Subject: Liquid cooling for our new 1U AI compute tray

We build AI servers and need a cold plate loop for one compute tray: liquid coolers for all its processors, fed from the rack. We expect 20,000 loops a year.

Each tray has four GPUs (1,200 W, 40 x 36 mm) in a row nearest the rack's sockets. Behind them are two CPUs (300 W, 24 x 32 mm), each with memory on both sides. Regulators and memory bring the total to 5,600 W. The board drawing fixes the M3 standoffs and guide pins. The board's top is 4 mm above the tray's floor.

The room inside is 450 mm wide, 42 mm high and 500 mm deep from the plug tips. The dry loop should weigh under 8 kg.

The rack supplies 25% propylene glycol at up to 45 °C and 6.9 bar, 6 l/min a tray, and can spare 2 bar. GPU surfaces must stay below 90 °C. Nothing may burst at three times the pressure. Each processor wants 200 to 350 N, centred.

Sliding the tray home must connect the coolant. The rack's two UQD04 blind-mate sockets stand 396 mm apart, 15 mm above the tray's floor. They may be 1 mm off axis in any direction, and the tray may travel 2.5 mm past full engagement. Our plug's valve may push back with 70 N at most.

A technician must be able to change any one processor's cooler while the rest stays filled. Our controller must hear of a leak from any joint above the boards. Loops are stored dry at -40 to 70 °C.

This is a premium product: a leak costs us far more than the loop. You have a general metalworking shop with casting, forging, machining, sheet work, moulding, furnace and laser joining and plating, and the usual component suppliers.

**Design reasoning**

## What 5,600 W and 42 mm ask for

At 6 l/min the coolant takes about 400 W for each kelvin, so it leaves 14 K warmer. A GPU's surface may stand 45 K above the inlet, and that has to cover the coolant's own rise, the fins, the copper and the interface.

Height is the other hard limit. A dripless elbow coupling with its marker stands 29.9 mm above its seat, which leaves 12.1 mm for whatever carries it.

## Choices that fix the layout

| Question | Chosen | Rejected | Why it loses |
|---|---|---|---|
| Coolant path | six parallel branches | plates in series | twelve couplings (Cv 0.5) at the full 6 l/min lose 0.69 bar each, 8 bar in all |
| Distribution | flat milled manifold | round tubes | a tube as open as the 12 x 7 gallery has a 10.3 bore; with 1 mm walls it is 12.3 high before it has any thread |
| Flow in a GPU plate | fed at the middle, leaving both ways | end to end | twice the channel length at twice the flow gives about four times the loss |
| Branch hoses | corrugated stainless, brazed | rubber on barbs | 24 clamped joints, many of them over the boards |
| Plate load | springs with a screw stop | plain screws | the load would depend on the torque |
| Rack plugs | floating, spring-backed | fixed | 1 mm of offset would load the seals |

The manifold lies across the tray behind the CPUs, where depth is free. A main hose runs down each side to a plug.

## Getting 1,200 W out of a GPU

The copper base carries two banks of 52 fins, 0.15 thick at 0.35 pitch, 3 high and 34 long. Their sides give 104 x 2 x 34 x 3 = 21,200 mm², about 15 times the chip's area. The temperature adds up as follows:

- **Coolant:** 1.3 l/min takes 86 W/K, so it rises 14 K.
- **Fin surface:** about 13 K, an estimate still to be tested.
- **Base, 3 mm of copper:** 1,200 x 0.003 / (390 x 0.00144) = 6 K.
- **Phase-change pad, thinned to 0.05:** 5 K.

With the 45 °C inlet, that makes 83 °C.

The cover stands 0.2 clear of the fin tips, so that brazing filler doesn't wick into them. The fins therefore can't tie base to cover. Two ribs in the 4.05 lane between the banks do it instead. At 20.7 bar the 3 mm base, taken as a strip over one 18.4 room beside a rib, sees 6 x (2.07 x 18.4² / 12) / 3² = 39 MPa, about where annealed copper begins to yield. Over the full 40.4 without ribs it would see 188 MPa. Where the coolant crosses the lane between the ribs, the stress lies between the two, so a pressure test has to settle it.

A raised bridge carries the front half of the flow back to the outlet.

A CPU plate sends its coolant past memory and regulators before the fins. Copper wings reach over the memory. Its hose collars are bored 2 mm, four in series on each branch. By estimate that leaves 0.4 l/min for each CPU and 1.3 for each GPU.

## Pressing evenly on the chips

Four strong springs stand symmetrically round each chip. Each screw's shoulder stops on its standoff, which sets the spring at 10.7 long. A GPU spring of 16.9 N/mm, compressed 4.1, gives 69 N, or 277 N a plate. The same coil in spring steel gives 79 N, or 315 N on a CPU. Four light springs of 4.5 N balance the putty on a CPU's regulators. On a GPU the putty pads balance each other: 300 mm² at 68 mm against 400 mm² at 51.

GPU spring load passes through an aluminium frame stiffened by two steel rails, which are also the handles. Aluminium keeps the weight down, since only the front regulators' small heat crosses the frame.

## Plugs that find their sockets

The plug screws into a spindle whose 23 mm flange lies in a 25 mm cup, so it floats 1 mm any way. A sponge ring centres it again. Pressure on the 11.07 nose (66 N) and the open valve spring (26 N) push back with 92 N. The float spring holds 110 N. That leaves 18 N for seal friction and the rack socket's own spring, so whether the plug stays forward until it has bottomed is to be tested. The socket's maker must tell us its spring's force; if 18 N is too little, the float spring needs more preload. The cup can retreat 3 mm, at 139 N.

The main hoses are set in a bow, so this travel only bends them further.

## Pieces, materials and processes

| Pieces | Material | Process | What it asks of the shape |
|---|---|---|---|
| GPU and CPU bases | oxygen-free copper | blank, skive, mill | an unbroken fin pad; walls belong to the cover |
| Covers, bridge, GPU elbows | copper | forge, mill | draft, radii, machined braze lands |
| Memory wings | copper | blank, drill, tap | flat, one thickness |
| Frames | aluminium 5052, nickel plated | stamp | 3 mm throughout |
| Rails; carrier | 304 stainless; painted steel | stamp, bend | 1 mm, holes clear of bends |
| Side covers | PC-ABS V0 | injection mould | 1.6 wall, draft, no undercuts |
| Manifold body, end blocks | 304 stainless | saw, mill | every bore reached straight |
| Manifold lid | 304 stainless | blank | flat |
| CPU elbows, collars, spindle, plug, poppet, retainer | 316 stainless | turn | seal faces cut with their bores |
| Float blocks | aluminium 6063, nickel plated | saw extrusion, bore | stepped bore open to the front |
| Thrust cup; washer | phosphor bronze, nickel with PTFE | turn; blank | smooth sliding faces |
| Springs | 304 stainless or spring steel | coil | never solid in use |
| Films, labels; sponge ring | PET; silicone sponge | die cut | flat outline |

Forging and moulding tools pay at 20,000 loops a year, with two to eight of each such piece in a loop.

## Bought parts

Corrugated hoses, keyed couplings, captive screws, clips, retaining rings, O-rings and thermal pads are bought. Red and blue couplings differ in nose and root diameter, so supply and return can't be swapped.

## Order of assembly

1. Vacuum braze each plate with its elbows, hoses and collars, skim its contact face and test for leaks.
2. Laser weld the couplings on, which keeps their seals cool.
3. Fit films, frames, rails, covers, springs and screws.
4. Braze the manifold with its lid and end blocks, then weld in the main hoses.
5. Build the floats, weld the spindles to the hoses and screw in the plugs with their valves.
6. Mount the manifold on its carrier, screw in the nipples and couple the plates, CPUs first.
7. Test for leaks and flow, dry and cap.

## Verdict against the brief

| Target | Verdict |
|---|---|
| 450 wide | met at rest: 430; about 440 by estimate with the hoses fully bowed, to be measured |
| Sockets 396 apart, 15 high | met: plugs at 2 x 198 and 15 |
| Standoffs and guide pins | M3 screws, and a hole and a slot in each plate for 3 mm pins; their places are to be checked against the board drawing |
| 42 high | met: 41.2 at the coupling markers |
| 500 deep | met: 445 |
| Under 8 kg | estimated at 7 kg; to be weighed |
| GPU below 90 °C | 83 °C worked out; to be tested |
| Loss under 2 bar at 6 l/min | estimated at 1.5, of which the plugs take 0.54; to be tested |
| Three times 6.9 bar | to be tested; the GPU bases come near yield or past it, the CPU bases, 22.2 wide inside with no rib, see 57 MPa by the same sum, and the hoses are rated for 16 bar working pressure, so their burst pressure needs proof. The stress at the GPU crossings, and in the GPU cover where the feed slot leaves it 2 thick, must be worked out first; the remedy is thicker copper or more ribs |
| 200 to 350 N, centred | to be tested: at nominal sizes, putty at up to 0.05 MPa leaves 277 - 35 = 242 N on a GPU and 315 + 18 - 97 = 236 N on a CPU. As the chip pads thin by 0.15, these lose another 10 and 12 N; springs 5% weak then leave about 219 and 208 N. Strong springs 0.3 shorter would leave a GPU just 200 and miss it on a CPU, so these springs must be sorted by their load at 10.7 long. Springs 5% strong, with putty at only 0.01 MPa, press a CPU with 350 - 19 = 331 N. Over that range of putty pressure a CPU's load also lies up to about 3 mm off the chip's middle, so the light springs must be matched to the putty. The hoses' pull comes on top |
| 1 mm float | **missed in practice**: 1.0 at nominal sizes, with nothing to spare for the loop's own tolerances. The float must be greater by what these add up to. At 1.3, say, the sponge ring would have to give way by 1.4 instead of 1.1, and the cup's wall would thin from 0.9 to 0.6, so ring and cup have to be worked out together; to be tested |
| 2.5 mm overtravel | met: 3 |
| Valve under 70 N | at most 26 N spring + 28 N coolant = 54 N before seal friction; to be tested |
| Change one cooler alone | met for GPUs, **missed for CPUs**: the two GPU plates whose hoses cross a CPU plate come off first. Leading the hoses round it would take new, longer routes, so we ask the buyer: is this order of work acceptable? |
| Leak warning above the boards | **missed for the brazed seams under the plates, the bridges' outer seams and the bleed screws at the CPU plates' rear**, which have no film; films lie by the elbows and bridges and on and under the manifold, to be tested. Film must reach the missed places too; the room for it beside the bridges and beneath the plates has to be worked out. The main hoses' joints at the manifold lie 4 mm forward of its film, so the liner must be extended under them |
| -40 to 70 °C dry | to be tested |
| Premium cost | not costed |

I accept these trade-offs:

- The plugs and floats have no leak film; they stand on the tray's floor, not above the boards.
- The tray's latch must hold about 280 N from the two float springs at full overtravel, plus the hoses; we ask the buyer whether it can.
- Thermal pads are renewed at each swap.
- A filled loop must be kept from frost, and a pulled plate drained.

The model below still lacks the floats and films that the verdicts call for. I hold its release for both, for the stresses still to be worked out, and for the buyer's answers on the CPU plates and the latch.

design.py (build123d, millimetres) builds the pieces and their assembly, and ends with product, the parts list, where each made piece names the folder of its shop programs. Its other words: bodies: what moves as one, the first standing still; joins: how the copies of a body hold; joints: a tree, each at 0 in the pose drawn; stops: copies that meet at the end of a range; springs: their two ends; order: each copy with the way it comes from, and how far; show: about six seconds of the product at work; stands: false if it is held, hung or bolted down; mounted: what a wall, door or bench holds; part_of: the larger machine; yearly: how many are made in a year; spec: the ratings, loads, sizes and flows of such a product; tools: tool points with their payload. Part 1 of 2:

FILE: design.py
"""Cold plate loop for a 1U AI server tray: four GPU plates and two CPU plates, fed in parallel from one manifold."""
import math

from build123d import *


# Layout: two like modules, each with two GPU plates, one CPU plate and six couplings
MODULES, GPU_OFFSET = (-95, 95), 50
GPU_Y, CPU_Y, MANIFOLD_Y = 47, 183, 333
BOARD_Z = 4  # the boards' top; manifold and float blocks stand on the tray's floor
PLUG_X, PLUG_Z, PLUG_TIP_Y, MAIN_X = 198, 15, -80, 191

# Levels of every cold plate, from the underside of the chips
PAD_T, FACE_Z, ROOT_Z, LEDGE_Z, DECK_Z = 0.2, 2, 5, 8, 12
FIN, FIN_PITCH, FIN_H, FIN_PLAY, TIP_PLAY = 0.15, 0.35, 3, 0.2, 0.2  # skived microchannels; the cover stands clear of them, so that no filler wicks in
ROOF_Z = ROOT_Z + FIN_H + TIP_PLAY
DRAFT, FORGE_STOCK, FILM_T, BRAZE_GAP, POCKET_R = 3, 1, 0.25, 0.05, 2.6
M2, M2_CLEAR, M3, M3_CLEAR = 2, 2.6, 3, 3.4
GUIDE_D, GUIDE_SLOT_L, GUIDE_DEPTH = 3.1, 5, 3  # each plate has a hole and a slot for two 3 mm pins of the board

# GPU plate, about the middle of its four screws. Outlines are corners (x, y, radius)
GPU_SCREWS = [(x, y) for y in (-47, 47) for x in (-29, 29)]
RAIL_SCREWS = [(x, y) for y in (-38, 38) for x in (-29, 29)]
GPU_FINS, GPU_FIN_L, LANE = 52, 34, 4.05  # two banks, with a lane between them
CROSSINGS, CROSSING_W = [(-23, -17), (-10.5, 2), (17, 29)], 14  # between these, two ribs are brazed into the lane and tie base to cover against the pressure
GPU_ROOM_Y, GPU_ROOM_L = 3, 52  # the fins and a plenum at each end
GPU_BASE, RECESS_PLAY = (49, 61, 3), 0.1
FLANGE, FLANGE_Z = (67, 86, 4), 2.5  # lies under the frame
GPU_DECK = [(22.5, -31.5, 3), (22.5, 55, 4), (33.5, 55, 3), (33.5, 81, 3)]
GPU_IN, GPU_OUT = (3.5, -6), (-12, 24)
FEED_SLOT, FEED_Y, SLOT_Z = (40, 8), -2, 10  # spreads the supply over the middle of the fins
GPU_GUIDES = (0, -37), (0, 77)  # the rear one is a blind slot under the apron
BRIDGE_X, BRIDGE_Y, BRIDGE_W, BRIDGE_H = 16.5, (-22, 36), 12, 12
BRIDGE_HOLES, PICKUP_Y, PASSAGE_W, BRIDGE_ROOM_H = (-16, 24), -20, 5, 5.5
BLEED_Y, BLEED_BOSS_H, SPOT = 40, 10, (6.5, 0.5)
ELBOW_D, ELBOW_H, ELBOW_AXIS, ELBOW_BLOCK, ELBOW_REACH = 12, 16.5, 12, 13, (7, 21)
ELBOW_SPIGOT, ELBOW_BORE = (9, 2), 6
FRAME_LEFT = [(-34, 81, 1.5), (-44, 81, 3), (-44, 39, 4), (-35, 33, 4), (-35, -59, 5)]
FRAME_PLAIN = [(40, -59, 8), (40, 81, 2)]  # its front corner clears the float block
FRAME_WINGED = [(40, -59, 3), (40, -37, 5), (48, -29, 5), (48, 22, 5), (44, 29, 3), (50, 35, 3), (50, 81, 4)]
FRAME_WINDOW = [(34, 81, 1.5), (34, 54.5, 3), (23, 54.5, 3), (23, -32, 2), (-23, -32, 2), (-23, 54.5, 3), (-34, 54.5, 3)]
RAIL_T, RAIL_X, RAIL_H, RAIL_RIB, RAIL_FOOT, RAIL_GRIP = 1, 23, 15, 3.5, (11, 106), (10, 46)
FRAME_TOP = DECK_Z - RAIL_T
RAIL_SCREW_L = 8
LABEL, GPU_LABEL_Y, FILM_EDGE, FILM_TAIL = (30, 8, 1), -48, 0.8, 6

# Captive screws: undone, the tip is clear of the board's standoff; the shoulder lands on it after SCREW_TRAVEL, the spring's pilot on the plate only 0.6 later
SCREW_D, SCREW_HOLE, SCREW_HEAD, TALL_HEAD, SCREW_TRAVEL = 4, 4.3, (7.5, 3), (7.5, 5.5), 3.3
CLIP_GROOVE, CLIP_D, CLIP_T, PILOT_D, SHOULDER_L, SCREW_THREAD_L, SCREW_RANGE = 3.2, 7, 0.6, 4.8, 19.5, 3, 3.9
# Springs: wire, outside diameter, active coils, free length, fitted length
SPRUNG_L = 14
LOAD_SPRING = (1.2, 7.4, 4.5, 14.8, SPRUNG_L)  # four round each chip; tightened, 69 N in stainless on a GPU, 79 N in spring steel on a CPU
REGULATOR_SPRING = (0.5, 6.4, 5, 18, SPRUNG_L)  # 4.5 N: the four at a CPU plate's rear only balance the putty on its regulators
VALVE_SPRING = (0.9, 7.6, 15, 42, 32)  # 13 N shut, 26 N open
FLOAT_SPRING = (2.3, 24, 2.5, 28, 16.5)

# CPU plate, about the middle of its four corner screws; outlines are the right half
CPU_FINS, CPU_FIN_L, CPU_ROOM_Y, CPU_ROOM_L = 63, 32, -2, 50
CPU_DECK = [(37, -48.5, 4), (37, -35.5, 4), (26, -35.5, 3), (26, 3, 10), (29.5, 11, 10), (29.5, 35.5, 3), (37, 35.5, 4), (37, 48, 3), (42, 52, 4), (42, 99, 14)]
CPU_KEEL = [(23.5, -46, 5), (23.5, 4, 10), (27, 12, 10), (27, 31, 6), (22, 42, 6), (22, 85, 6)]
CPU_BASE = [(23.5, -46, 5), (23.5, -35, 3), (36, -35, 3), (36, 35, 3), (25, 35, 3), (22, 42, 3), (22, 85, 6)]
PASSAGE = [(17, -39, 8), (17, 5, 15), (21, 14, 15), (21, 29, 10), (16, 42, 12), (16, 79, 8)]
RETURN_Y, RIDGE_W, RIDGE_Z, PASSAGE_Z, ROOT_FILLET, PAD_W, BOSS_Z = 20, 10, 18, 12.5, 2, 14, 18.5
RIM, RIM_W, RIM_Z = [(28, 56, 0), (37, 56, 6), (37, 94, 9), (27, 94, 0)], 4, 15
CPU_IN, CPU_OUT, CPU_IN_TURN = (0, -39), (0, -23), -50
CPU_TALL_SCREWS = [(s * x, y) for x, y in ((31, -41), (31, 41), (18, 91)) for s in (-1, 1)]
CPU_SCREWS = [(-28, 68), (28, 68)]
CPU_GUIDES = (-30, 81), (30, 81)  # blind, from below
CPU_BLEEDS = [(-16, 70), (16, 70), (16.4, -34)]  # the front one stands on the passage's bend, clear of the supply hose's cuff
POST_D, POST_H, POST_AXIS, POST_FLAT, POST_FLAT_Z, POST_BORE = 12, 12.5, 7, 4, 1.5, 4
WING = [(29.5, -35, 2), (40, -35, 2), (40, -46, 2), (71, -46, 3), (71, -36, 3), (69, -32, 3), (69, 22, 6),
        (73, 28, 6), (73, 44, 6), (66, 53, 4), (38, 53, 2), (38, 35, 2), (29.5, 35, 2)]
SIDE_DECK = [(26.5, -33, 3), (45, -33, 3), (45, 33, 3), (30, 33, 3), (30, 10, 3), (26.5, 2, 3)]
SIDE_TRAY = [(38, -33, 3), (67, -33, 3), (67, 41, 3), (38, 41, 3)]
SIDE_RIM, SIDE_HORN = (63, 8, 7, 70), (63.5, 42, 9, 18)  # x, y, width, length
SIDE_HEIGHTS, SIDE_WALL = (11.5, 6, 9.5, 13), 1.6
SIDE_SCREWS, SIDE_TAB, SIDE_WASHER = [(58, -39.5), (51, 47.5)], (11, 1.7), (5, 2.2, 0, 0.3)
CPU_LABEL = (-38, 9)
CPU_FILM = [(7.5, -15.5, 3), (7.5, -48, 1), (13, -48, 1), (13, -24, 1), (16, -24, 1), (16, -8, 3)]

# What the plates lie on, each under a pad: its outline (width, length, radius, x, y), the plate's face, and the gap between
# The putty's moments about a GPU cancel (30 x 10 at 68 against 40 x 10 at -51), so the springs' load stays on the middle of the chip
GPU_CHIP, GPU_REGULATORS, FRONT_REGULATORS = ((40, 36, 0), FACE_Z, PAD_T), ((30, 10, 0, 0, 68), LEDGE_Z, 1.5), ((40, 10, 0, 0, -51), LEDGE_Z, 1.5)
CPU_CHIP, CPU_REGULATORS = ((24, 32, 0), FACE_Z, PAD_T), ((38, 14, 0, 0, 76), FACE_Z, 1)
MEMORY, MEMORY_X = ((14, 50, 0), ROOT_Z, 1.5), 53
PUTTY_SQUEEZE = 0.5  # putty is this much thicker than its gap; it flows, and then presses with 0.01 to 0.05 MPa

# Hoses: cuff, crest and bore diameters
GPU_HOSE, CPU_HOSE, MAIN_HOSE = (8, 8.7, 7), (5.5, 6.2, 4.6), (12, 12.8, 11)
CORRUGATION, CUFF_L, SOCKET_L = 3, 9, 6
GPU_COLLAR_D, CPU_COLLAR_D, COLLAR_L, COLLAR_SPIGOT, COLLAR_BORE = 11, 8.5, 10, (7, 2.5), 4.5
CPU_ORIFICE = 2  # in the CPU collars: of 6 l/min it leaves 1.3 for each GPU and 0.4 for each CPU

# Manifold, about the middle of its body's underside: the galleries are milled in from below and shut by a lid, supply in front, return behind
CARRIER_T, CARRIER, CARRIER_Y, GUARD_H, GUARD_L = 1, (404, 54), 3, 9, 26
BODY, LID_T = (402, 46, 8.5), 1.5
LID_Z = CARRIER_T + FILM_T
BODY_Z = LID_Z + LID_T
GALLERY_W, GALLERY_H, GALLERY_Y, GALLERY_BEND, FEED_H = 12, 7, 13.5, 10, 4
PORT_X, PORT_STAGGER = (-68, -29, -10, 10, 29, 68), 2  # return and supply by turns
PORT_THREAD, PORT_PITCH, MAIN_PORT_D = 8, 0.75, 11
STUDS, STUD_L = [(x, 0) for x in (-149, -52, 52, 149)], 18
TRAY_HOLES = [(x, 0) for x in (-138, -41, 41, 138)]  # M3 through the body into the tray, so that the carrier bears none of the hoses' thrust
END_BLOCK, END_FACE, END_CHAMFER, END_WING = (20, 28, 16), -13.5, 2, (9, 18, 12)  # about the main port
END_ROOM = (12, 14)
RIBBON_Y, RIBBON_W, RIBBON_LINKS = -37, 7, (-171, -65, 105, 171)

# Branch couplings, from the top of the manifold
PORT_Z = BODY_Z + BODY[2]
BAND_H, NIPPLE_SEAT, SLEEVE_H, SLEEVE_LIFT, HEAD_Z, HOSE_Z, HEAD_TOP, TAIL = 2.5, 6.5, 9.5, 2, 18, 23.5, 29.5, 11
RETURN_KEY, SUPPLY_KEY = (9, 7.6), (8, 8)  # a nipple's root and nose: neither goes home in the other's socket

# Blind-mate plug, along its axis from the tip: UQD04, on a 9/16-18 O-ring boss thread
NOSE_D, STROKE, HEX_AF, HEX_Z, PLUG_END = 11.07, 10.4, 19, (30, 38), 48
UQD04 = [(4.7, 0), (NOSE_D / 2, 1.5), (NOSE_D / 2, 16.1), (7.7, 19), (7.7, 21), (5.7, 22), (5.7, 25.2), (7.7, 26.2), (7.7, HEX_Z[0])]
BOSS_THREAD, BOSS_PITCH, TAP_DRILL, GLAND = 14.29, 1.411, 12.9, (12.2, 15.4, 2.6)
MOUTH_D, MOUTH_L, LEAD_IN, THROAT_D, THROAT_Z = 7.2, 3.4, 30, 8.5, 8  # the valve is open from half its stroke on
VALVE_BORE, POPPET_L, VALVE_PLAY, VALVE_RANGE = 9.5, 18, 0.14, STROKE + 0.6
POPPET_GROOVE, POPPET_BORE, POPPET_HOLES, PASSAGE_D = (5.6, 1.2, 2.6), (5.5, 4), (3.5, 6), 6.2
RETAINER_BORE, RETAINER_FLANGE, SEAT_D, SEAT_L, PRESS = 8.1, (12.4, 4.6), 9.8, 6, 0.08
# Float: the spring holds a cup against a washer. The spindle's flat flange lies loose between the two, and a sponge ring in its rim centres it with 7 N
BLOCK_Z, BLOCK_FRONT, BLOCK_REAR, BLOCK_H, BLOCK_BORE = (41, 56, 69.5), 34, 28, 30, 27
BLOCK_HOLES, BLOCK_THREAD_L = [(x, y) for x in (-13, 13) for y in (-11, 11)], 6  # M3, for the tray's rear wall
BLOCK_PINS, PIN_HOLE = [(-9.5, 62), (9.5, 62)], (2.5, 3)
RING_Z, RING_T, RING_PLAY, RING_GROOVE, WASHER_T = 42.4, 1.1, 0.2, 28, 1
FLOAT, OVERTRAVEL, NECK_D, SHANK_D, SPINDLE_END = 1, 3, 18, 16, 82
FLANGE_D, FLANGE_LAND, SPONGE_T, SPONGE_SQUEEZE, END_PLAY, CUP_T = 23, 1.2, 3, 0.1, 0.1, 1.4
FLATS_AF, FLATS_Z, SPINDLE_BORE = 14, 70, 9.5  # a spanner holds the spindle here, ahead of the hose's socket, while the plug is tightened

BELOW = (Align.CENTER, Align.CENTER, Align.MIN)


def level(z):
    return Plane.XY.offset(z)


def both_sides(half):
    return half + [(-x, y, r) for x, y, r in reversed(half)]


def rectangle(w, l, r, x=0, y=0):
    return [(x + i * w / 2, y + j * l / 2, r) for i, j in ((1, -1), (1, 1), (-1, 1), (-1, -1))]


def grown(corners, by):
    """The counter-clockwise outline, moved outward."""
    out = []
    for k, (x, y, r) in enumerate(corners):
        a, b = ((Vector(*corners[(j + 1) % len(corners)][:2]) - Vector(*corners[j][:2])).normalized() for j in (k - 1, k))
        shift = Vector(a.Y + b.Y, -a.X - b.X) * (by / (1 + a.dot(b)))
        out.append((x + shift.X, y + shift.Y, max(r + (by if a.cross(b).Z > 0 else -by), 0)))
    return out


def outline(corners):
    """A face from corners (x, y, radius)."""
    with BuildSketch() as sketch:
        Polygon(*[c[:2] for c in corners], align=None)
        for x, y, r in corners:
            if r:
                fillet(sketch.vertices().sort_by_distance((x, y, 0))[0], r)
    face = sketch.face()
    return face if face.normal_at().Z > 0 else -face


def slab(shape, z0, z1, angle=0):
    """Corners or a face, extruded from z0 to z1 with a draft angle."""
    with BuildPart() as part:
        with BuildSketch(level(z0)):
            add(outline(shape) if isinstance(shape, list) else shape)
        extrude(amount=z1 - z0)
        if angle:
            draft(part.faces().filter_by(Axis.Z, reverse=True), level(z0), angle if z1 > z0 else -angle)
    return part.part


def turned(profile):
    """A solid of revolution about z, from (radius, z)."""
    with BuildPart() as part:
        with BuildSketch(Plane.XZ):
            Polygon(*profile, align=None)
        revolve(axis=Axis.Z)
    return part.part


def ring(outer, inner, z0, z1):
    return turned([(inner / 2, z0), (outer / 2, z0), (outer / 2, z1), (inner / 2, z1)])


def rod(d, z0, z1, at=(0, 0), plane=Plane.XY):
    return Solid.make_cylinder(d / 2, z1 - z0, Plane(plane.from_local_coords((*at, z0)), z_dir=plane.z_dir))


def drilled(d, z0, z1):
    """A blind hole from z0 to z1, and the drill's point beyond."""
    return turned([(0, z0), (d / 2, z0), (d / 2, z1), (0, z1 + math.copysign(0.3 * d, z1 - z0))])


def rearward(z):
    """A plane whose normal runs along +y at height z."""
    return Plane((0, 0, z), x_dir=(1, 0, 0), z_dir=(0, 1, 0))


# ---------------------------------------------------------------- cold plates

def fin_field(count):
    return (count - 1) * FIN_PITCH + FIN


def room(count, length, x, y):
    return rectangle(fin_field(count) + 2 * FIN_PLAY, length, POCKET_R, x, y)


GPU_BASE_OUTLINE = rectangle(*GPU_BASE, 0, GPU_ROOM_Y)
GPU_RECESS = rectangle(GPU_BASE[0] + 2 * RECESS_PLAY, GPU_BASE[1] + 2 * RECESS_PLAY, GPU_BASE[2] + RECESS_PLAY, 0, GPU_ROOM_Y)
GPU_BANKS = [s * (LANE + fin_field(GPU_FINS)) / 2 for s in (-1, 1)]
GPU_ROOMS, CPU_ROOM = [room(GPU_FINS, GPU_ROOM_L, x, GPU_ROOM_Y) for x in GPU_BANKS], room(CPU_FINS, CPU_ROOM_L, 0, CPU_ROOM_Y)
GPU_CROSSINGS = [rectangle(CROSSING_W, y1 - y0, POCKET_R, 0, (y0 + y1) / 2) for y0, y1 in CROSSINGS]


def finned_base(corners, count, length, banks):
    with BuildPart() as base:
        add(slab(corners, FACE_Z, ROOT_Z))
        with BuildSketch(level(ROOT_Z)):
            with Locations(*[(x, 0) for x in banks]), GridLocations(FIN_PITCH, 0, count, 1):
                Rectangle(FIN, length)
        extrude(amount=FIN_H)
    return base.part


def make_gpu_base():
    return finned_base(GPU_BASE_OUTLINE, GPU_FINS, GPU_FIN_L, GPU_BANKS)


def make_cpu_base():
    return finned_base(both_sides(CPU_BASE), CPU_FINS, CPU_FIN_L, [0])


def apron_root():
    """The forging's fillet under the apron."""
    r, wall = ROOT_FILLET, FLANGE[1] / 2 - 0.1
    with BuildPart() as root:
        with BuildSketch(Plane.YZ):
            with Locations((wall + r, LEDGE_Z - r)):
                Rectangle(r + 1, r, align=(Align.MAX, Align.MIN))
                Circle(r, mode=Mode.SUBTRACT)
        extrude(amount=GPU_DECK[0][0], both=True)
    return root.part


def guide_slot(at, turn):
    with BuildPart() as slot:
        with BuildSketch(level(LEDGE_Z)), Locations(at):
            SlotOverall(GUIDE_SLOT_L, GUIDE_D, rotation=turn)
        extrude(amount=GUIDE_DEPTH)
    return slot.part


def make_gpu_cover():
    """Its flange lies under the frame. Its apron cools the regulators behind the chip, and the frame those before it."""
    with BuildPart() as cover:
        add([slab(both_sides(GPU_DECK), LEDGE_Z, DECK_Z), slab(rectangle(*FLANGE), LEDGE_Z, FLANGE_Z, DRAFT), apron_root()])
        add([slab(GPU_RECESS, FLANGE_Z, ROOT_Z), *[slab(corners, ROOT_Z, ROOF_Z) for corners in GPU_ROOMS + GPU_CROSSINGS]], mode=Mode.SUBTRACT)
        with BuildSketch(level(ROOF_Z)):
            with Locations((0, FEED_Y)):
                SlotOverall(*FEED_SLOT)
            with Locations((BRIDGE_X, (PICKUP_Y + BRIDGE_HOLES[0]) / 2)):
                SlotCenterToCenter(BRIDGE_HOLES[0] - PICKUP_Y, PASSAGE_W, rotation=90)
        extrude(amount=SLOT_Z - ROOF_Z, mode=Mode.SUBTRACT)
        add([rod(ELBOW_SPIGOT[0] + 2 * BRAZE_GAP, ROOF_Z, DECK_Z, at) for at in (GPU_IN, GPU_OUT)], mode=Mode.SUBTRACT)
        add([rod(PASSAGE_W, ROOF_Z, DECK_Z, (BRIDGE_X, y)) for y in BRIDGE_HOLES], mode=Mode.SUBTRACT)
        add([rod(M3, FLANGE_Z, LEDGE_Z, at) for at in RAIL_SCREWS], mode=Mode.SUBTRACT)
        add([rod(GUIDE_D, FLANGE_Z, LEDGE_Z, GPU_GUIDES[0]), guide_slot(GPU_GUIDES[1], 90)], mode=Mode.SUBTRACT)
    return cover.part


def stadium(w, y0, y1):
    return rectangle(w, y1 - y0, w / 2 - 0.5, 0, (y0 + y1) / 2)


def bridge_blank(stock=0):
    with BuildPart() as blank:
        add(slab(stadium(BRIDGE_W, *BRIDGE_Y), 0, BRIDGE_H, DRAFT))
        fillet(blank.edges().group_by(Axis.Z)[-1], 1)
        add(slab(stadium(BRIDGE_W, BRIDGE_Y[0], BLEED_Y + BRIDGE_W / 2), 0, BLEED_BOSS_H + SPOT[1], DRAFT))
        if stock:
            extrude(blank.faces().sort_by(Axis.Z)[0], stock, taper=DRAFT)
    return blank.part


def make_bridge():
    """Carries the coolant of the front plenum back to the outlet plenum; the bleed screw in the passage's roof lets its air out."""
    with BuildPart() as bridge:
        add(bridge_blank())
        with BuildSketch():
            with Locations((0, (BRIDGE_HOLES[0] + BLEED_Y) / 2)):
                SlotCenterToCenter(BLEED_Y - BRIDGE_HOLES[0], PASSAGE_W, rotation=90)
        extrude(amount=BRIDGE_ROOM_H, mode=Mode.SUBTRACT)
        add([rod(M3, 0, BLEED_BOSS_H, (0, BLEED_Y)), rod(SPOT[0], BLEED_BOSS_H, BRIDGE_H, (0, BLEED_Y))], mode=Mode.SUBTRACT)
    return bridge.part


def elbow_blank(stock):
    """Forged lying on its side, with stock on the foot and on the hose end."""
    r, foot, crown = ELBOW_D / 2, -ELBOW_SPIGOT[1] - stock, ELBOW_D / 2 * math.tan(math.radians(DRAFT))
    low, (step, end) = ELBOW_AXIS - ELBOW_BLOCK / 2, ELBOW_REACH
    neck = rectangle(step + 2, ELBOW_H - low - 1, 0, step / 2 + 1, (ELBOW_H + low + 1) / 2)
    block = rectangle(end + stock - step, ELBOW_BLOCK, 1.2, (step + end + stock) / 2, ELBOW_AXIS)
    with BuildPart() as blank:
        with BuildSketch(Plane.XZ):
            add(outline([(0, foot - crown, 0), (r, foot, 0), (r, ELBOW_H, 2), (0, ELBOW_H + crown, 0)]))
        revolve(axis=Axis.Z)
        for width, corners in ((ELBOW_D - 1, neck), (ELBOW_BLOCK, block)):
            with BuildSketch(Plane.YZ):
                add(outline(corners))
            extrude(amount=width / 2, both=True, taper=DRAFT)
    return blank.part

def make_elbow():
    with BuildPart() as elbow:
        add(elbow_blank(FORGE_STOCK))
        split(bisect_by=Plane.XY)
        split(bisect_by=Plane.XZ.offset(-ELBOW_REACH[1]))
        add(rod(ELBOW_SPIGOT[0], -ELBOW_SPIGOT[1], 0))
        add(drilled(ELBOW_BORE, -ELBOW_SPIGOT[1], ELBOW_AXIS + 1), mode=Mode.SUBTRACT)
        add(rod(ELBOW_BORE - 0.5, 0, ELBOW_REACH[1], plane=rearward(ELBOW_AXIS)), mode=Mode.SUBTRACT)
        add(rod(GPU_HOSE[0] + 2 * BRAZE_GAP, ELBOW_REACH[1] - SOCKET_L, ELBOW_REACH[1], plane=rearward(ELBOW_AXIS)), mode=Mode.SUBTRACT)
    return elbow.part

FRAME_HOLES = [(SCREW_HOLE, at) for at in GPU_SCREWS] + [(M3_CLEAR, at) for at in RAIL_SCREWS] + [(GUIDE_D + 0.5, GPU_GUIDES[0])]


def plate(corners, holes, z0, z1):
    with BuildPart() as part:
        with BuildSketch(level(z0)):
            add(outline(corners))
            for d, at in holes:
                with Locations(at):
                    Circle(d / 2, mode=Mode.SUBTRACT)
        extrude(amount=z1 - z0)
    return part.part


def make_winged_frame():
    return plate(FRAME_LEFT + FRAME_WINGED + FRAME_WINDOW, FRAME_HOLES, LEDGE_Z, FRAME_TOP)


def make_plain_frame():
    return plate(FRAME_LEFT + FRAME_PLAIN + FRAME_WINDOW, FRAME_HOLES, LEDGE_Z, FRAME_TOP)


RAIL_HOLES = [(d, (x - RAIL_X, y)) for d, (x, y) in FRAME_HOLES if x > 0]


def make_rail():
    """A channel that stiffens the frame and is the plate's handle; its wall runs on as a low rib past the screws."""
    (foot_w, foot_l), (grip_w, grip_l), t = RAIL_FOOT, RAIL_GRIP, RAIL_T
    with BuildPart() as rail:
        with BuildSketch(Plane.XZ):
            add(outline([(foot_w, 0, 0), (foot_w, t, 0), (t, t, t), (t, RAIL_H - t, t), (grip_w, RAIL_H - t, 0), (grip_w, RAIL_H, 0), (0, RAIL_H, 2 * t), (0, 0, 2 * t)]))
        extrude(amount=grip_l / 2, both=True)
        with BuildSketch(Plane.XZ):
            add(outline([(2 * t, 0, 0), (2 * t, t, 0), (t, t, t - 0.001), (t, RAIL_RIB, 0), (0, RAIL_RIB, 0), (0, 0, 2 * t - 0.001)]))
        extrude(amount=foot_l / 2, both=True)
        add(plate([(foot_w, -foot_l / 2, 2), (foot_w, foot_l / 2, 2), (2 * t, foot_l / 2, 0), (2 * t, -foot_l / 2, 0)], RAIL_HOLES, 0, t))
    return rail.part


def make_label():
    return slab(rectangle(*LABEL), 0, FILM_T)


def film_outline():
    """Just inside the deck's edge, with a bay on the right for bridge and inlet elbow, one on the left for the outlet elbow, and a tail at the rear."""
    deck = [(x, y, max(r - 1, 1)) for x, y, r in grown(both_sides(GPU_DECK), -FILM_EDGE)]
    (x, y), edge, side, clear = GPU_IN, deck[0][0], BRIDGE_X - (BRIDGE_W + 1) / 2, (ELBOW_D + 1) / 2
    front, rear = BRIDGE_Y[0] - 0.5, BLEED_Y + (BRIDGE_W + 1) / 2
    bay = [(edge, front, 0), (side, front, 2), (side, y - clear, 0), (x - clear, y - clear, 6), (x - clear, y + clear, 6), (side, y + clear, 0), (side, rear, 2), (edge, rear, 0)]
    x, y = GPU_OUT
    half, end, w = len(GPU_DECK), deck[len(GPU_DECK)][1], FILM_TAIL / 2
    tail = [(w, end, 1), (w, end + FILM_TAIL, 1), (-w, end + FILM_TAIL, 1), (-w, end, 1)]
    return deck[:1] + bay + deck[1:half] + tail + deck[half:-1] + [(-edge, y + clear, 0), (x + clear, y + clear, 6), (x + clear, y - clear, 6), (-edge, y - clear, 0)] + deck[-1:]


GPU_FILM = film_outline()


# The films on the plates and the liner under the manifold sense leaks: coolant bridges two printed combs, whose tail the tray's controller clips onto. The print is left off
def make_gpu_film():
    """Lies round the joints of the elbows and the bridge."""
    return slab(GPU_FILM, DECK_Z, DECK_Z + FILM_T)


def make_cpu_film():
    """Lies on the ridges, round the elbows and under their hose joints; its two legs are its tails."""
    return slab(both_sides(CPU_FILM), RIDGE_Z, RIDGE_Z + FILM_T)


def band(corners, width, closed):
    """A face of even width along a line of rounded corners."""
    with BuildLine() as line:
        FilletPolyline(*[c[:2] for c in corners], radius=[c[2] for c in (corners if closed else corners[1:-1])], close=closed)
    path = line.wire()
    if closed:
        return Face(path.offset_2d(width / 2), [path.offset_2d(-width / 2)])
    return Face(path.offset_2d(width / 2))


def passages(width):
    """Supply runs back along both sides, round the regulators, and forward in the middle to the fins."""
    with BuildSketch() as sketch:
        add(band(both_sides(PASSAGE), width, True))
        with Locations((0, (RETURN_Y + PASSAGE[-1][1]) / 2)):
            SlotCenterToCenter(PASSAGE[-1][1] - RETURN_Y, width, rotation=90)
    return sketch.sketch


def cpu_cover_blank(stock=0):
    """The forged shape: ridges over the passages, a pad for the elbows, and two rims that stiffen the regulator end."""
    half, pad, loop = RIDGE_W / 2, PAD_W / 2, both_sides(PASSAGE)
    front, *side, rear = grown(loop, -half)[:len(PASSAGE)]
    valley = [(pad, CPU_OUT[1] + pad, pad - 1), (pad, front[1], 2.3), (*front[:2], 2.3), *side, rear, (half, rear[1], 2.6), (half, RETURN_Y - half, half - 0.5)]
    ridges = Face(outline(grown(loop, half)).outer_wire(), [outline(both_sides(valley)).outer_wire()])
    rims = [band([(s * x, y, r) for x, y, r in RIM], RIM_W, False) for s in (-1, 1)]
    with BuildPart() as blank:
        add(slab(both_sides(CPU_DECK), LEDGE_Z, DECK_Z, DRAFT))
        edge = blank.faces().sort_by(Axis.Z)[-1].edges()
        for shape, z, radius in (*[(rim, RIM_Z, 1.2) for rim in rims], (ridges, RIDGE_Z, 1.5)):
            add(slab(shape, DECK_Z, z, DRAFT))
            fillet(blank.edges(Select.LAST).group_by(Axis.Z)[-1], radius)
        fillet([e for e in blank.edges() if e.bounding_box().size.Z < 0.01 and abs(e.center().Z - DECK_Z) < 0.01 and e not in edge], ROOT_FILLET)
        add(slab(stadium(PAD_W - 0.5, CPU_IN[1] - pad, CPU_OUT[1] + pad - 0.5), DECK_Z, BOSS_Z + stock, DRAFT))
        add(slab(both_sides(CPU_KEEL), LEDGE_Z, ROOT_Z - stock, DRAFT))
        fillet(blank.faces().filter_by(Plane.XY).sort_by(Axis.Z)[1].inner_wires()[0].edges(), ROOT_FILLET)
    return blank.part


def make_cpu_cover():
    with BuildPart() as cover:
        add(cpu_cover_blank())
        with BuildSketch(level(ROOT_Z)):
            add(passages(PASSAGE_W))
        extrude(amount=PASSAGE_Z - ROOT_Z, mode=Mode.SUBTRACT)
        add(slab(CPU_ROOM, ROOT_Z, ROOF_Z), mode=Mode.SUBTRACT)
        for at in (CPU_IN, CPU_OUT):
            add([rod(POST_BORE, ROOT_Z, BOSS_Z, at), rod(ELBOW_SPIGOT[0] + 2 * BRAZE_GAP, BOSS_Z - ELBOW_SPIGOT[1] - 0.5, BOSS_Z, at)], mode=Mode.SUBTRACT)
        for at in CPU_BLEEDS:
            add([rod(M3, PASSAGE_Z, RIDGE_Z, at), rod(SPOT[0], RIDGE_Z - SPOT[1], RIDGE_Z, at)], mode=Mode.SUBTRACT)
        add([rod(SCREW_HOLE, LEDGE_Z, DECK_Z, at) for at in CPU_SCREWS + CPU_TALL_SCREWS], mode=Mode.SUBTRACT)
        add([rod(GUIDE_D, LEDGE_Z, LEDGE_Z + GUIDE_DEPTH, CPU_GUIDES[0]), guide_slot(CPU_GUIDES[1], 0)], mode=Mode.SUBTRACT)
    return cover.part


POST_PROFILE = [(ELBOW_SPIGOT[0] / 2, -ELBOW_SPIGOT[1]), (ELBOW_SPIGOT[0] / 2, 0), (POST_D / 2, 0), (POST_D / 2, POST_H - 1), (POST_D / 2 - 1, POST_H)]


def make_cpu_elbow():
    with BuildPart() as post:
        add(turned([(0, -ELBOW_SPIGOT[1]), *POST_PROFILE, (0, POST_H)]))
        add(drilled(POST_BORE, -ELBOW_SPIGOT[1], POST_AXIS + 2), mode=Mode.SUBTRACT)
        with Locations((0, POST_FLAT, POST_FLAT_Z)):
            Box(POST_D, POST_D, POST_H, align=(Align.CENTER, Align.MIN, Align.MIN), mode=Mode.SUBTRACT)
        add(rod(COLLAR_SPIGOT[0] + 2 * BRAZE_GAP, POST_FLAT - COLLAR_SPIGOT[1] - 0.5, POST_FLAT, plane=rearward(POST_AXIS)), mode=Mode.SUBTRACT)
    return post.part


def make_wing():
    """Spreads the memory's heat to the side passage; turned over for the left side."""
    return plate(WING, [(M2, at) for at in SIDE_SCREWS], 0, LEDGE_Z - ROOT_Z)


def make_right_side_cover():
    shapes = [SIDE_DECK, SIDE_TRAY, *[rectangle(w, l, 3, x, y) for x, y, w, l in (SIDE_RIM, SIDE_HORN)]]
    with BuildPart() as cover:
        for corners, height in zip(shapes, SIDE_HEIGHTS):
            with BuildPart() as lump:
                add(slab(corners, 0, height, DRAFT / 2))
                fillet(lump.edges().group_by(Axis.Z)[-1], 1.2)
        for x, y in SIDE_SCREWS:
            add(plate(rectangle(SIDE_TAB[0], SIDE_TAB[0] + 4, 3, x, y - math.copysign(2, y)), [(M2_CLEAR, (x, y))], 0, SIDE_TAB[1]))
        for corners, height in zip(shapes, SIDE_HEIGHTS):
            with BuildPart(mode=Mode.SUBTRACT) as hollow:
                add(slab(grown(corners, -SIDE_WALL), 0, height - SIDE_WALL, DRAFT / 2))
                fillet(hollow.edges().group_by(Axis.Z)[-1], SIDE_WALL / 2)
    return cover.part


def make_left_side_cover():
    return make_right_side_cover().mirror(Plane.YZ)


def coil(spring):
    wire, outer, _, _, fitted = spring
    return ring(outer, outer - 2 * wire, 0, fitted)


def make_load_spring():
    return coil(LOAD_SPRING)


def make_cpu_spring():
    return coil(LOAD_SPRING)


def make_regulator_spring():
    return coil(REGULATOR_SPRING)


# ---------------------------------------------------------------- manifold

def ports():
    """(x, y) of the twelve ports: return ones stand behind the middle, supply ones before it."""
    return [(m + x, -PORT_STAGGER if k % 2 else PORT_STAGGER) for m in MODULES for k, x in enumerate(PORT_X)]


MAIN_PORTS = [(-MAIN_X, -GALLERY_Y), (MAIN_X, -GALLERY_Y)]
LAST_PORT = MODULES[1] + PORT_X[-2]
GALLERIES = [[(LAST_PORT, GALLERY_Y, 0), (-MAIN_X, GALLERY_Y, GALLERY_BEND), (*MAIN_PORTS[0], 0)], [(-LAST_PORT, -GALLERY_Y, 0), (*MAIN_PORTS[1], 0)]]
FEEDS = [[(x, math.copysign(GALLERY_Y, y)), (x, y)] for x, y in ports()]
BODY_HOLES = [(M3_CLEAR, at) for at in STUDS + TRAY_HOLES]


def make_manifold_body():
    with BuildPart() as body:
        Box(*BODY, align=BELOW)
        with BuildSketch():
            add(band(GALLERIES[0], GALLERY_W, False))
            with Locations(((MAIN_X - LAST_PORT) / 2, -GALLERY_Y)):
                SlotCenterToCenter(MAIN_X + LAST_PORT, GALLERY_W)
        extrude(amount=GALLERY_H, mode=Mode.SUBTRACT)
        with BuildSketch():
            with Locations(*[(x, (y0 + y1) / 2) for (x, y0), (_, y1) in FEEDS]):
                SlotCenterToCenter(GALLERY_Y - PORT_STAGGER, GALLERY_W, rotation=90)
        extrude(amount=FEED_H, mode=Mode.SUBTRACT)
        holes = BODY_HOLES + [(PORT_THREAD, at) for at in ports()] + [(MAIN_PORT_D, at) for at in MAIN_PORTS]
        add([rod(d, 0, BODY[2], at) for d, at in holes], mode=Mode.SUBTRACT)
    return body.part


LID = rectangle(*BODY[:2], 1)


def make_manifold_lid():
    return plate(LID, BODY_HOLES, -LID_T, 0)


END_AXIS, END_REAR = END_BLOCK[2] / 2, END_FACE + END_BLOCK[1]


def make_supply_block():
    """Its face stands out past the manifold's edge, and its wing widens its foot."""
    corner = (Align.MAX, Align.MAX, Align.MIN)
    with BuildPart() as block:
        with Locations((END_BLOCK[0] / 2, END_REAR)):
            Box(*END_BLOCK, align=corner)
        chamfer(block.edges().filter_by(Axis.Y).group_by(Axis.Z)[-1], END_CHAMFER)
        with Locations((-END_BLOCK[0] / 2, END_REAR)):
            Box(*END_WING, align=corner)
        add(rod(END_ROOM[0], 0, END_ROOM[1]), mode=Mode.SUBTRACT)
        add(rod(MAIN_HOSE[2], END_FACE, 0, plane=rearward(END_AXIS)), mode=Mode.SUBTRACT)
        add(rod(MAIN_HOSE[0] + 2 * BRAZE_GAP, END_FACE, END_FACE + SOCKET_L, plane=rearward(END_AXIS)), mode=Mode.SUBTRACT)
    return block.part


def make_return_block():
    return make_supply_block().mirror(Plane.YZ)


CARRIER_HOLES = [(M3, at) for at in STUDS] + [(M3_CLEAR, at) for at in TRAY_HOLES]


def make_carrier():
    """Lies between manifold and tray; its right end is turned up as a guard."""
    (length, width), t = CARRIER, CARRIER_T
    right, front, rear = length / 2, CARRIER_Y - width / 2, CARRIER_Y + width / 2
    lip = [(0, 0, 0), (2 * t, 0, 2 * t - 0.001), (2 * t, GUARD_H, 0), (t, GUARD_H, 0), (t, t, t - 0.001), (0, t, 0)]
    with BuildPart() as carrier:
        add(plate([(-right + 3, front, 3), (right, front, 0), (right, rear, 0), (-right + 3, rear, 3)], CARRIER_HOLES, 0, t))
        short = right - GUARD_L / 2
        for origin, out, run in (((right, CARRIER_Y), (1, 0, 0), width), ((short, rear), (0, 1, 0), GUARD_L), ((short, front), (0, -1, 0), GUARD_L)):
            with BuildSketch(Plane(origin, x_dir=out, z_dir=Vector(out).cross(Vector(0, 0, 1)))):
                add(outline(lip))
            extrude(amount=run / 2 - t, both=True)
    return carrier.part


LINER_X, LINER_Y = CARRIER[0] / 2 - 3, (RIBBON_Y - RIBBON_W / 2, -BODY[1] / 2, CARRIER_Y + CARRIER[1] / 2 - 0.5)
RIBBON_X = RIBBON_LINKS[-1] + RIBBON_W / 2
LINER = both_sides([(RIBBON_X, LINER_Y[0], 3), (RIBBON_X, LINER_Y[1], 1), (LINER_X, LINER_Y[1], 1), (LINER_X, LINER_Y[2], 3)])
LINER_HOLES = [(M3_CLEAR + 1, at) for at in STUDS + TRAY_HOLES]
LINER_WINDOWS = [rectangle(b - a - RIBBON_W, LINER_Y[1] - LINER_Y[0] - RIBBON_W, 2, (a + b) / 2, (LINER_Y[0] + RIBBON_W + LINER_Y[1]) / 2) for a, b in zip(RIBBON_LINKS, RIBBON_LINKS[1:])]
GALLERY_FILM = both_sides([(18, -1, 2), (18, 10.5, 2), (MAIN_X, 10.5, 1), (MAIN_X, BODY[1] / 2 - 0.5, 1)])


def make_liner():
    """What drips from a coupling runs down the manifold onto it; its ribbon lies between the manifold and the boards."""
    with BuildPart() as liner:
        add(plate(LINER, LINER_HOLES, CARRIER_T, LID_Z))
        add([slab(window, CARRIER_T, LID_Z) for window in LINER_WINDOWS], mode=Mode.SUBTRACT)
    return liner.part


def make_gallery_film():
    return slab(GALLERY_FILM, 0, FILM_T)


def collar_profile(d):
    return [(COLLAR_SPIGOT[0] / 2, -COLLAR_SPIGOT[1]), (COLLAR_SPIGOT[0] / 2, 0), (d / 2, 0), (d / 2, COLLAR_L - 1), (d / 2 - 0.6, COLLAR_L)]


def collar(d, hose, bore):
    socket, floor = hose[0] / 2 + BRAZE_GAP, COLLAR_L - SOCKET_L
    return turned([(bore / 2, -COLLAR_SPIGOT[1]), *collar_profile(d), (socket, COLLAR_L), (socket, floor), (bore / 2, floor)])


def make_gpu_collar():
    return collar(GPU_COLLAR_D, GPU_HOSE, COLLAR_BORE)


def make_cpu_collar():
    return collar(CPU_COLLAR_D, CPU_HOSE, CPU_ORIFICE)


# ---------------------------------------------------------------- blind-mate plugs

GLAND_Z = HEX_Z[1] + GLAND[2]
PLUG_TAIL = [(GLAND[0] / 2, HEX_Z[1]), (GLAND[0] / 2, GLAND_Z), (BOSS_THREAD / 2, GLAND_Z + 0.6), (BOSS_THREAD / 2, PLUG_END - 1), (BOSS_THREAD / 2 - 1, PLUG_END)]
HEX_CHAMFER = [(HEX_AF / 2 - 0.3, HEX_Z[0]), (HEX_AF / 2 + 2, HEX_Z[0] + 1.3)]
VALVE_SEAT = [(THROAT_D / 2, MOUTH_L + (THROAT_D - MOUTH_D) / 2 / math.tan(math.radians(LEAD_IN))), (MOUTH_D / 2, MOUTH_L)]
PLUG_BORE = [(SEAT_D / 2, PLUG_END), (SEAT_D / 2, PLUG_END - SEAT_L), (VALVE_BORE / 2, PLUG_END - SEAT_L), (VALVE_BORE / 2, THROAT_Z), (THROAT_D / 2, THROAT_Z),
             *VALVE_SEAT, (MOUTH_D / 2, 0)]


def make_plug():
    with BuildPart() as plug:
        with BuildSketch(level(HEX_Z[0])):
            RegularPolygon(HEX_AF / 2, 6, major_radius=False)
        extrude(amount=HEX_Z[1] - HEX_Z[0])
        add(turned([(0, HEX_Z[0]), *HEX_CHAMFER, (HEX_CHAMFER[1][0], HEX_Z[1]), (0, HEX_Z[1])]), mode=Mode.INTERSECT)
        add(turned([(0, 0), *UQD04, (GLAND[0] / 2, HEX_Z[0]), *PLUG_TAIL, (0, PLUG_END)]))
        add(turned([(0, PLUG_END), *PLUG_BORE, (0, 0)]), mode=Mode.SUBTRACT)
    return plug.part


HEAD_R, SKIRT_R = (MOUTH_D - VALVE_PLAY) / 2, (VALVE_BORE - VALVE_PLAY) / 2
POPPET_PROFILE = [(HEAD_R - 0.3, 0), (HEAD_R, 0.3), (HEAD_R, THROAT_Z), (SKIRT_R, THROAT_Z), (SKIRT_R, POPPET_L)]

def make_poppet():
    """Shuts the mouth flush; pushed in by the socket's stem, it lets the coolant round its head and through its skirt."""
    with BuildPart() as poppet:
        add(turned([(0, 0), *POPPET_PROFILE, (0, POPPET_L)]))
        add(ring(MOUTH_D, *POPPET_GROOVE), mode=Mode.SUBTRACT)
        add([drilled(POPPET_BORE[0], POPPET_L, POPPET_BORE[1]), drilled(PASSAGE_D, POPPET_L, THROAT_Z + 1)], mode=Mode.SUBTRACT)
        for turn in (0, 90):
            add(rod(POPPET_HOLES[0], -MOUTH_D, MOUTH_D, plane=rearward(POPPET_HOLES[1])).rotate(Axis.Z, turn), mode=Mode.SUBTRACT)
    return poppet.part


RETAINER_Z, SPRING_SEAT, RETAINER_END = POPPET_L + VALVE_RANGE, POPPET_L + VALVE_SPRING[4], PLUG_END + RETAINER_FLANGE[1]

RETAINER_PROFILE = [(SKIRT_R, RETAINER_Z), (SKIRT_R, PLUG_END - SEAT_L + 0.5), ((SEAT_D + PRESS) / 2, PLUG_END - SEAT_L + 1.5), ((SEAT_D + PRESS) / 2, PLUG_END),
                    (RETAINER_FLANGE[0] / 2, PLUG_END), (RETAINER_FLANGE[0] / 2, RETAINER_END)]


def make_retainer():
    """Seats and guides the valve spring; its rim stops the poppet. Its knurl is pressed into the plug, and the spindle's floor shuts it in."""
    passage, guide = PASSAGE_D / 2, RETAINER_BORE / 2
    return turned([*RETAINER_PROFILE, (passage, RETAINER_END), (passage, SPRING_SEAT), (guide, SPRING_SEAT), (guide, RETAINER_Z)])


def make_valve_spring():
    return coil(VALVE_SPRING)


def make_float_spring():
    return coil(FLOAT_SPRING)


WASHER_Z, THREAD_END, TAP_FLOOR = RING_Z + RING_T, PLUG_END + 1.5, PLUG_END + 5
FLANGE_FRONT = WASHER_Z + WASHER_T
SPONGE_Z = (FLANGE_FRONT + FLANGE_LAND, FLANGE_FRONT + FLANGE_LAND + SPONGE_T + END_PLAY)
FLANGE_REAR, CUFF_Z = SPONGE_Z[1] + FLANGE_LAND, SPINDLE_END - SOCKET_L
SPINDLE_FRONT = [(NECK_D / 2, HEX_Z[1]), (NECK_D / 2, FLANGE_FRONT), (FLANGE_D / 2, FLANGE_FRONT), (FLANGE_D / 2, FLANGE_REAR)]
SPINDLE_REAR = [(SHANK_D / 2, FLANGE_REAR), (SHANK_D / 2, CUFF_Z - 0.5), (FLATS_AF / 2 - 0.1, CUFF_Z + 0.6), (FLATS_AF / 2 - 0.1, SPINDLE_END)]
SPINDLE_GLAND = [(GLAND[1] / 2, GLAND_Z), (GLAND[1] / 2, HEX_Z[1] + 0.5), (GLAND[1] / 2 + 0.2, HEX_Z[1])]


def make_spindle():
    """The floating carrier: the plug screws into its front, the main hose is welded into its tail."""
    with BuildPart() as spindle:
        add(turned([*SPINDLE_FRONT, *SPINDLE_REAR, (0, SPINDLE_END), (0, GLAND_Z), *SPINDLE_GLAND]))
        add(ring(BLOCK_BORE, NECK_D, *SPONGE_Z), mode=Mode.SUBTRACT)
        add([rod(d, GLAND_Z, z) for d, z in ((BOSS_THREAD, THREAD_END), (TAP_DRILL, TAP_FLOOR), (SPINDLE_BORE, SPINDLE_END))], mode=Mode.SUBTRACT)
        add(rod(MAIN_HOSE[0] + 2 * BRAZE_GAP, CUFF_Z, SPINDLE_END), mode=Mode.SUBTRACT)
        with Locations(*[(s * (FLATS_AF + SHANK_D) / 2, 0, FLATS_Z) for s in (-1, 1)]):
            Box(SHANK_D, SHANK_D, SPINDLE_END - FLATS_Z, align=BELOW, mode=Mode.SUBTRACT)
    return spindle.part


SLIDE_D, CUP_BORE, WASHER_HOLE, TAIL_HOLE = BLOCK_BORE - 0.15, FLANGE_D + 2 * FLOAT, NECK_D + 2 * FLOAT + 0.2, SHANK_D + 2 * FLOAT + 0.5
CUP_FLOOR, CUP_REAR = FLANGE_REAR + END_PLAY, FLANGE_REAR + END_PLAY + CUP_T
CUP_INSIDE = [(CUP_BORE / 2 + 0.3, FLANGE_FRONT), (CUP_BORE / 2, FLANGE_FRONT + 0.6), (CUP_BORE / 2, CUP_FLOOR), (TAIL_HOLE / 2, CUP_FLOOR), (TAIL_HOLE / 2, CUP_REAR)]
BLOCK_FLOOR, STOP_Z, SPRING_POCKET, SPONGE_D = CUP_REAR + FLOAT_SPRING[4], CUP_REAR + OVERTRAVEL, FLOAT_SPRING[1] + 0.8, CUP_BORE + 2 * SPONGE_SQUEEZE


def make_centring_ring():
    """Silicone sponge, 0.1 MPa at a quarter's squeeze; it is stretched into the flange's groove."""
    return ring(SPONGE_D, NECK_D, 0, SPONGE_T)


def make_thrust_washer():
    return ring(SLIDE_D, WASHER_HOLE, WASHER_Z, FLANGE_FRONT)


def make_thrust_cup():
    """Its rim takes the spring's preload past the flange, and stops the float all round."""
    return turned([(SLIDE_D / 2, CUP_REAR), (SLIDE_D / 2, FLANGE_FRONT), *CUP_INSIDE])


def block_section(width):
    w, h, corner = width / 2, BLOCK_H / 2, 1.5
    return both_sides([(w - corner, -h, 0), (w, corner - h, 0), (w, h - corner, 0), (w - corner, h, 0)])


def make_float_block():
    front, step, rear = BLOCK_Z
    with BuildPart() as block:
        add([slab(block_section(BLOCK_FRONT), front, step), slab(block_section(BLOCK_REAR), step, rear)])
        add([rod(BLOCK_BORE, front, STOP_Z), rod(SPRING_POCKET, front, BLOCK_FLOOR), rod(TAIL_HOLE, front, rear)], mode=Mode.SUBTRACT)
        add(rod(RING_GROOVE, RING_Z - RING_PLAY, RING_Z + RING_T), mode=Mode.SUBTRACT)
        for at in BLOCK_HOLES:
            add([rod(M3, front, front + BLOCK_THREAD_L, at), Pos(*at) * drilled(2.5, front, front + BLOCK_THREAD_L + 2)], mode=Mode.SUBTRACT)
        add([Pos(x, 0) * rearward(z).location * drilled(PIN_HOLE[0], -BLOCK_H / 2, PIN_HOLE[1] - BLOCK_H / 2) for x, z in BLOCK_PINS], mode=Mode.SUBTRACT)
    return block.part


# ---------------------------------------------------------------- bought parts

def hose(size, start, end, *via):
    """Corrugated hose between the floors of two sockets, whose z axes point along it."""
    cuff, crest, bore = size
    ways = [Plane(p).z_dir for p in (start, end)]
    path = Edge.make_spline([start.position + ways[0] * CUFF_L, *via, end.position + ways[1] * CUFF_L], tangents=[ways[0], -ways[1]])
    n = 2 * round(path.length / CORRUGATION)
    stations = [(start.position, ways[0]), *[(path @ (k / n), path % (k / n)) for k in range(n + 1)], (end.position, -ways[1])]
    circle = lambda k, d: Wire.make_circle(d / 2, Plane(stations[k][0], x_dir=stations[k][1].cross(Vector(0, 0, 1)), z_dir=stations[k][1]))
    outside = Solid.make_loft([circle(k, crest if k % 2 == 0 and 0 < k < n + 2 else cuff) for k in range(n + 3)], ruled=True)
    inside = Solid.make_loft([circle(k, bore) for k in (0, *range(1, n, 4), n + 1, n + 2)], ruled=True)
    ends = [Face(circle(k, cuff), [circle(k, bore)]) for k in (0, n + 2)]
    return Solid(Shell([f for s in (outside, inside) for f in s.faces() if f.geom_type != GeomType.PLANE] + ends))


def chip(shape, face, gap):
    return slab(rectangle(*shape), 0, face - gap) + rod(6, -BOARD_Z, 0, shape[3:] or (0, 0))


def pad_on(shape, face, gap, squeeze=0):
    return slab(rectangle(*shape), face - gap - squeeze, face)


def socket_head(profile, af=2.5):
    top = profile[-1][1]
    with BuildPart() as screw:
        add(turned(profile))
        with BuildSketch(level(top)):
            RegularPolygon(af / 2, 6, major_radius=False)
        extrude(amount=-0.55 * af, mode=Mode.SUBTRACT)
    return screw.part


def make_captive_screw(head):
    d, h = head
    seat, shoulder, groove = DECK_Z + SPRUNG_L, DECK_Z + SPRUNG_L - SHOULDER_L, LEDGE_Z - CLIP_T
    return socket_head([(0, shoulder - SCREW_THREAD_L), (M3 / 2, shoulder - SCREW_THREAD_L), (M3 / 2, shoulder), (SCREW_D / 2, shoulder), (SCREW_D / 2, groove), (CLIP_GROOVE / 2, groove), (CLIP_GROOVE / 2, LEDGE_Z + 0.05),
                        (SCREW_D / 2, LEDGE_Z + 0.05), (SCREW_D / 2, DECK_Z + SCREW_RANGE), (PILOT_D / 2, DECK_Z + SCREW_RANGE), (PILOT_D / 2, seat),
                        (d / 2, seat), (d / 2, seat + h - 0.5), (d / 2 - 0.5, seat + h), (0, seat + h)], 3)


def open_ring(outer, inner, thickness, gap):
    with BuildPart() as clip:
        add(ring(outer, inner, 0, thickness))
        with Locations((outer / 2, 0)):
            Box(outer, gap, 2 * thickness, mode=Mode.SUBTRACT)
    return clip.part


def make_rail_screw():
    return socket_head([(0, -RAIL_SCREW_L), (M3 / 2, -RAIL_SCREW_L), (M3 / 2, 0), (2.85, 0), (2.85, 0.3), (2.2, 1.1), (1.3, 1.65), (0, 1.65)], 2)


def make_cover_screw():
    return socket_head([(0, -5), (M2 / 2, -5), (M2 / 2, 0), (1.9, 0), (1.9, 1.8), (1.7, 2), (0, 2)], 1.5)


def make_bleed_screw():
    """The ring in the groove under its head is left out"""
    return socket_head([(0, -5), (M3 / 2, -5), (M3 / 2, 0), (2.75, 0), (2.75, 3.2), (2.45, 3.5), (0, 3.5)])


def make_stud():
    """Its ribbed head is clinched flush into the carrier"""
    head = (M3 + 0.09) / 2
    return turned([(0, 0), (head, 0), (head, CARRIER_T), (M3 / 2, CARRIER_T), (M3 / 2, STUD_L), (0, STUD_L)])


def hexagon(af, bore, z0, z1):
    with BuildPart() as part:
        with BuildSketch(level(z0)):
            RegularPolygon(af / 2, 6, major_radius=False)
            Circle(bore / 2, mode=Mode.SUBTRACT)
        extrude(amount=z1 - z0)
    return part.part


def make_lock_nut():
    return hexagon(5.5, M3, 0, 2.4) + ring(5.2, M3, 2.4, 4)


def o_ring(bore, cord):
    return Solid.make_torus((bore + cord) / 2, cord / 2)


def make_nipple(key):
    """The half that stays in the manifold. The valves of both halves, open while coupled, and the sleeve's balls and spring are left out"""
    root, nose = key[0] / 2, key[1] / 2
    with BuildPart() as nipple:
        add(turned([(2.5, -4), (4, -4), (4, 0.75), (5.5, 0.75), (5.5, 0), (6.2, 0), (6.2, BAND_H), (root, BAND_H),
                    (root, 12), (3.4, 12.5), (3.4, 13.5), (nose, 14), (nose, 16), (3.4, 17), (2.5, 17)]))
        add(hexagon(13, 5, BAND_H, NIPPLE_SEAT))
    return nipple.part


def make_socket(key):
    root, nose = key[0] / 2 + 0.05, key[1] / 2 + 0.05
    with BuildPart() as socket:
        add(turned([(root, NIPPLE_SEAT), (5.8, NIPPLE_SEAT), (5.8, HEAD_Z), (7, HEAD_Z), (7, HEAD_TOP - 0.4), (6.6, HEAD_TOP), (0, HEAD_TOP),
                    (0, HOSE_Z + 3), (2.5, HOSE_Z + 3), (2.5, 17.2), (nose, 17.2), (nose, 13.5), (root, 12.5)]))
        with Locations((0, -TAIL / 2 - 1.5, HOSE_Z)):
            Box(11.5, TAIL - 3, 11)
        add([rod(COLLAR_BORE, -TAIL, 0, plane=rearward(HOSE_Z)), rod(COLLAR_SPIGOT[0] + 2 * BRAZE_GAP, -TAIL, 3 - TAIL, plane=rearward(HOSE_Z))], mode=Mode.SUBTRACT)
    return socket.part
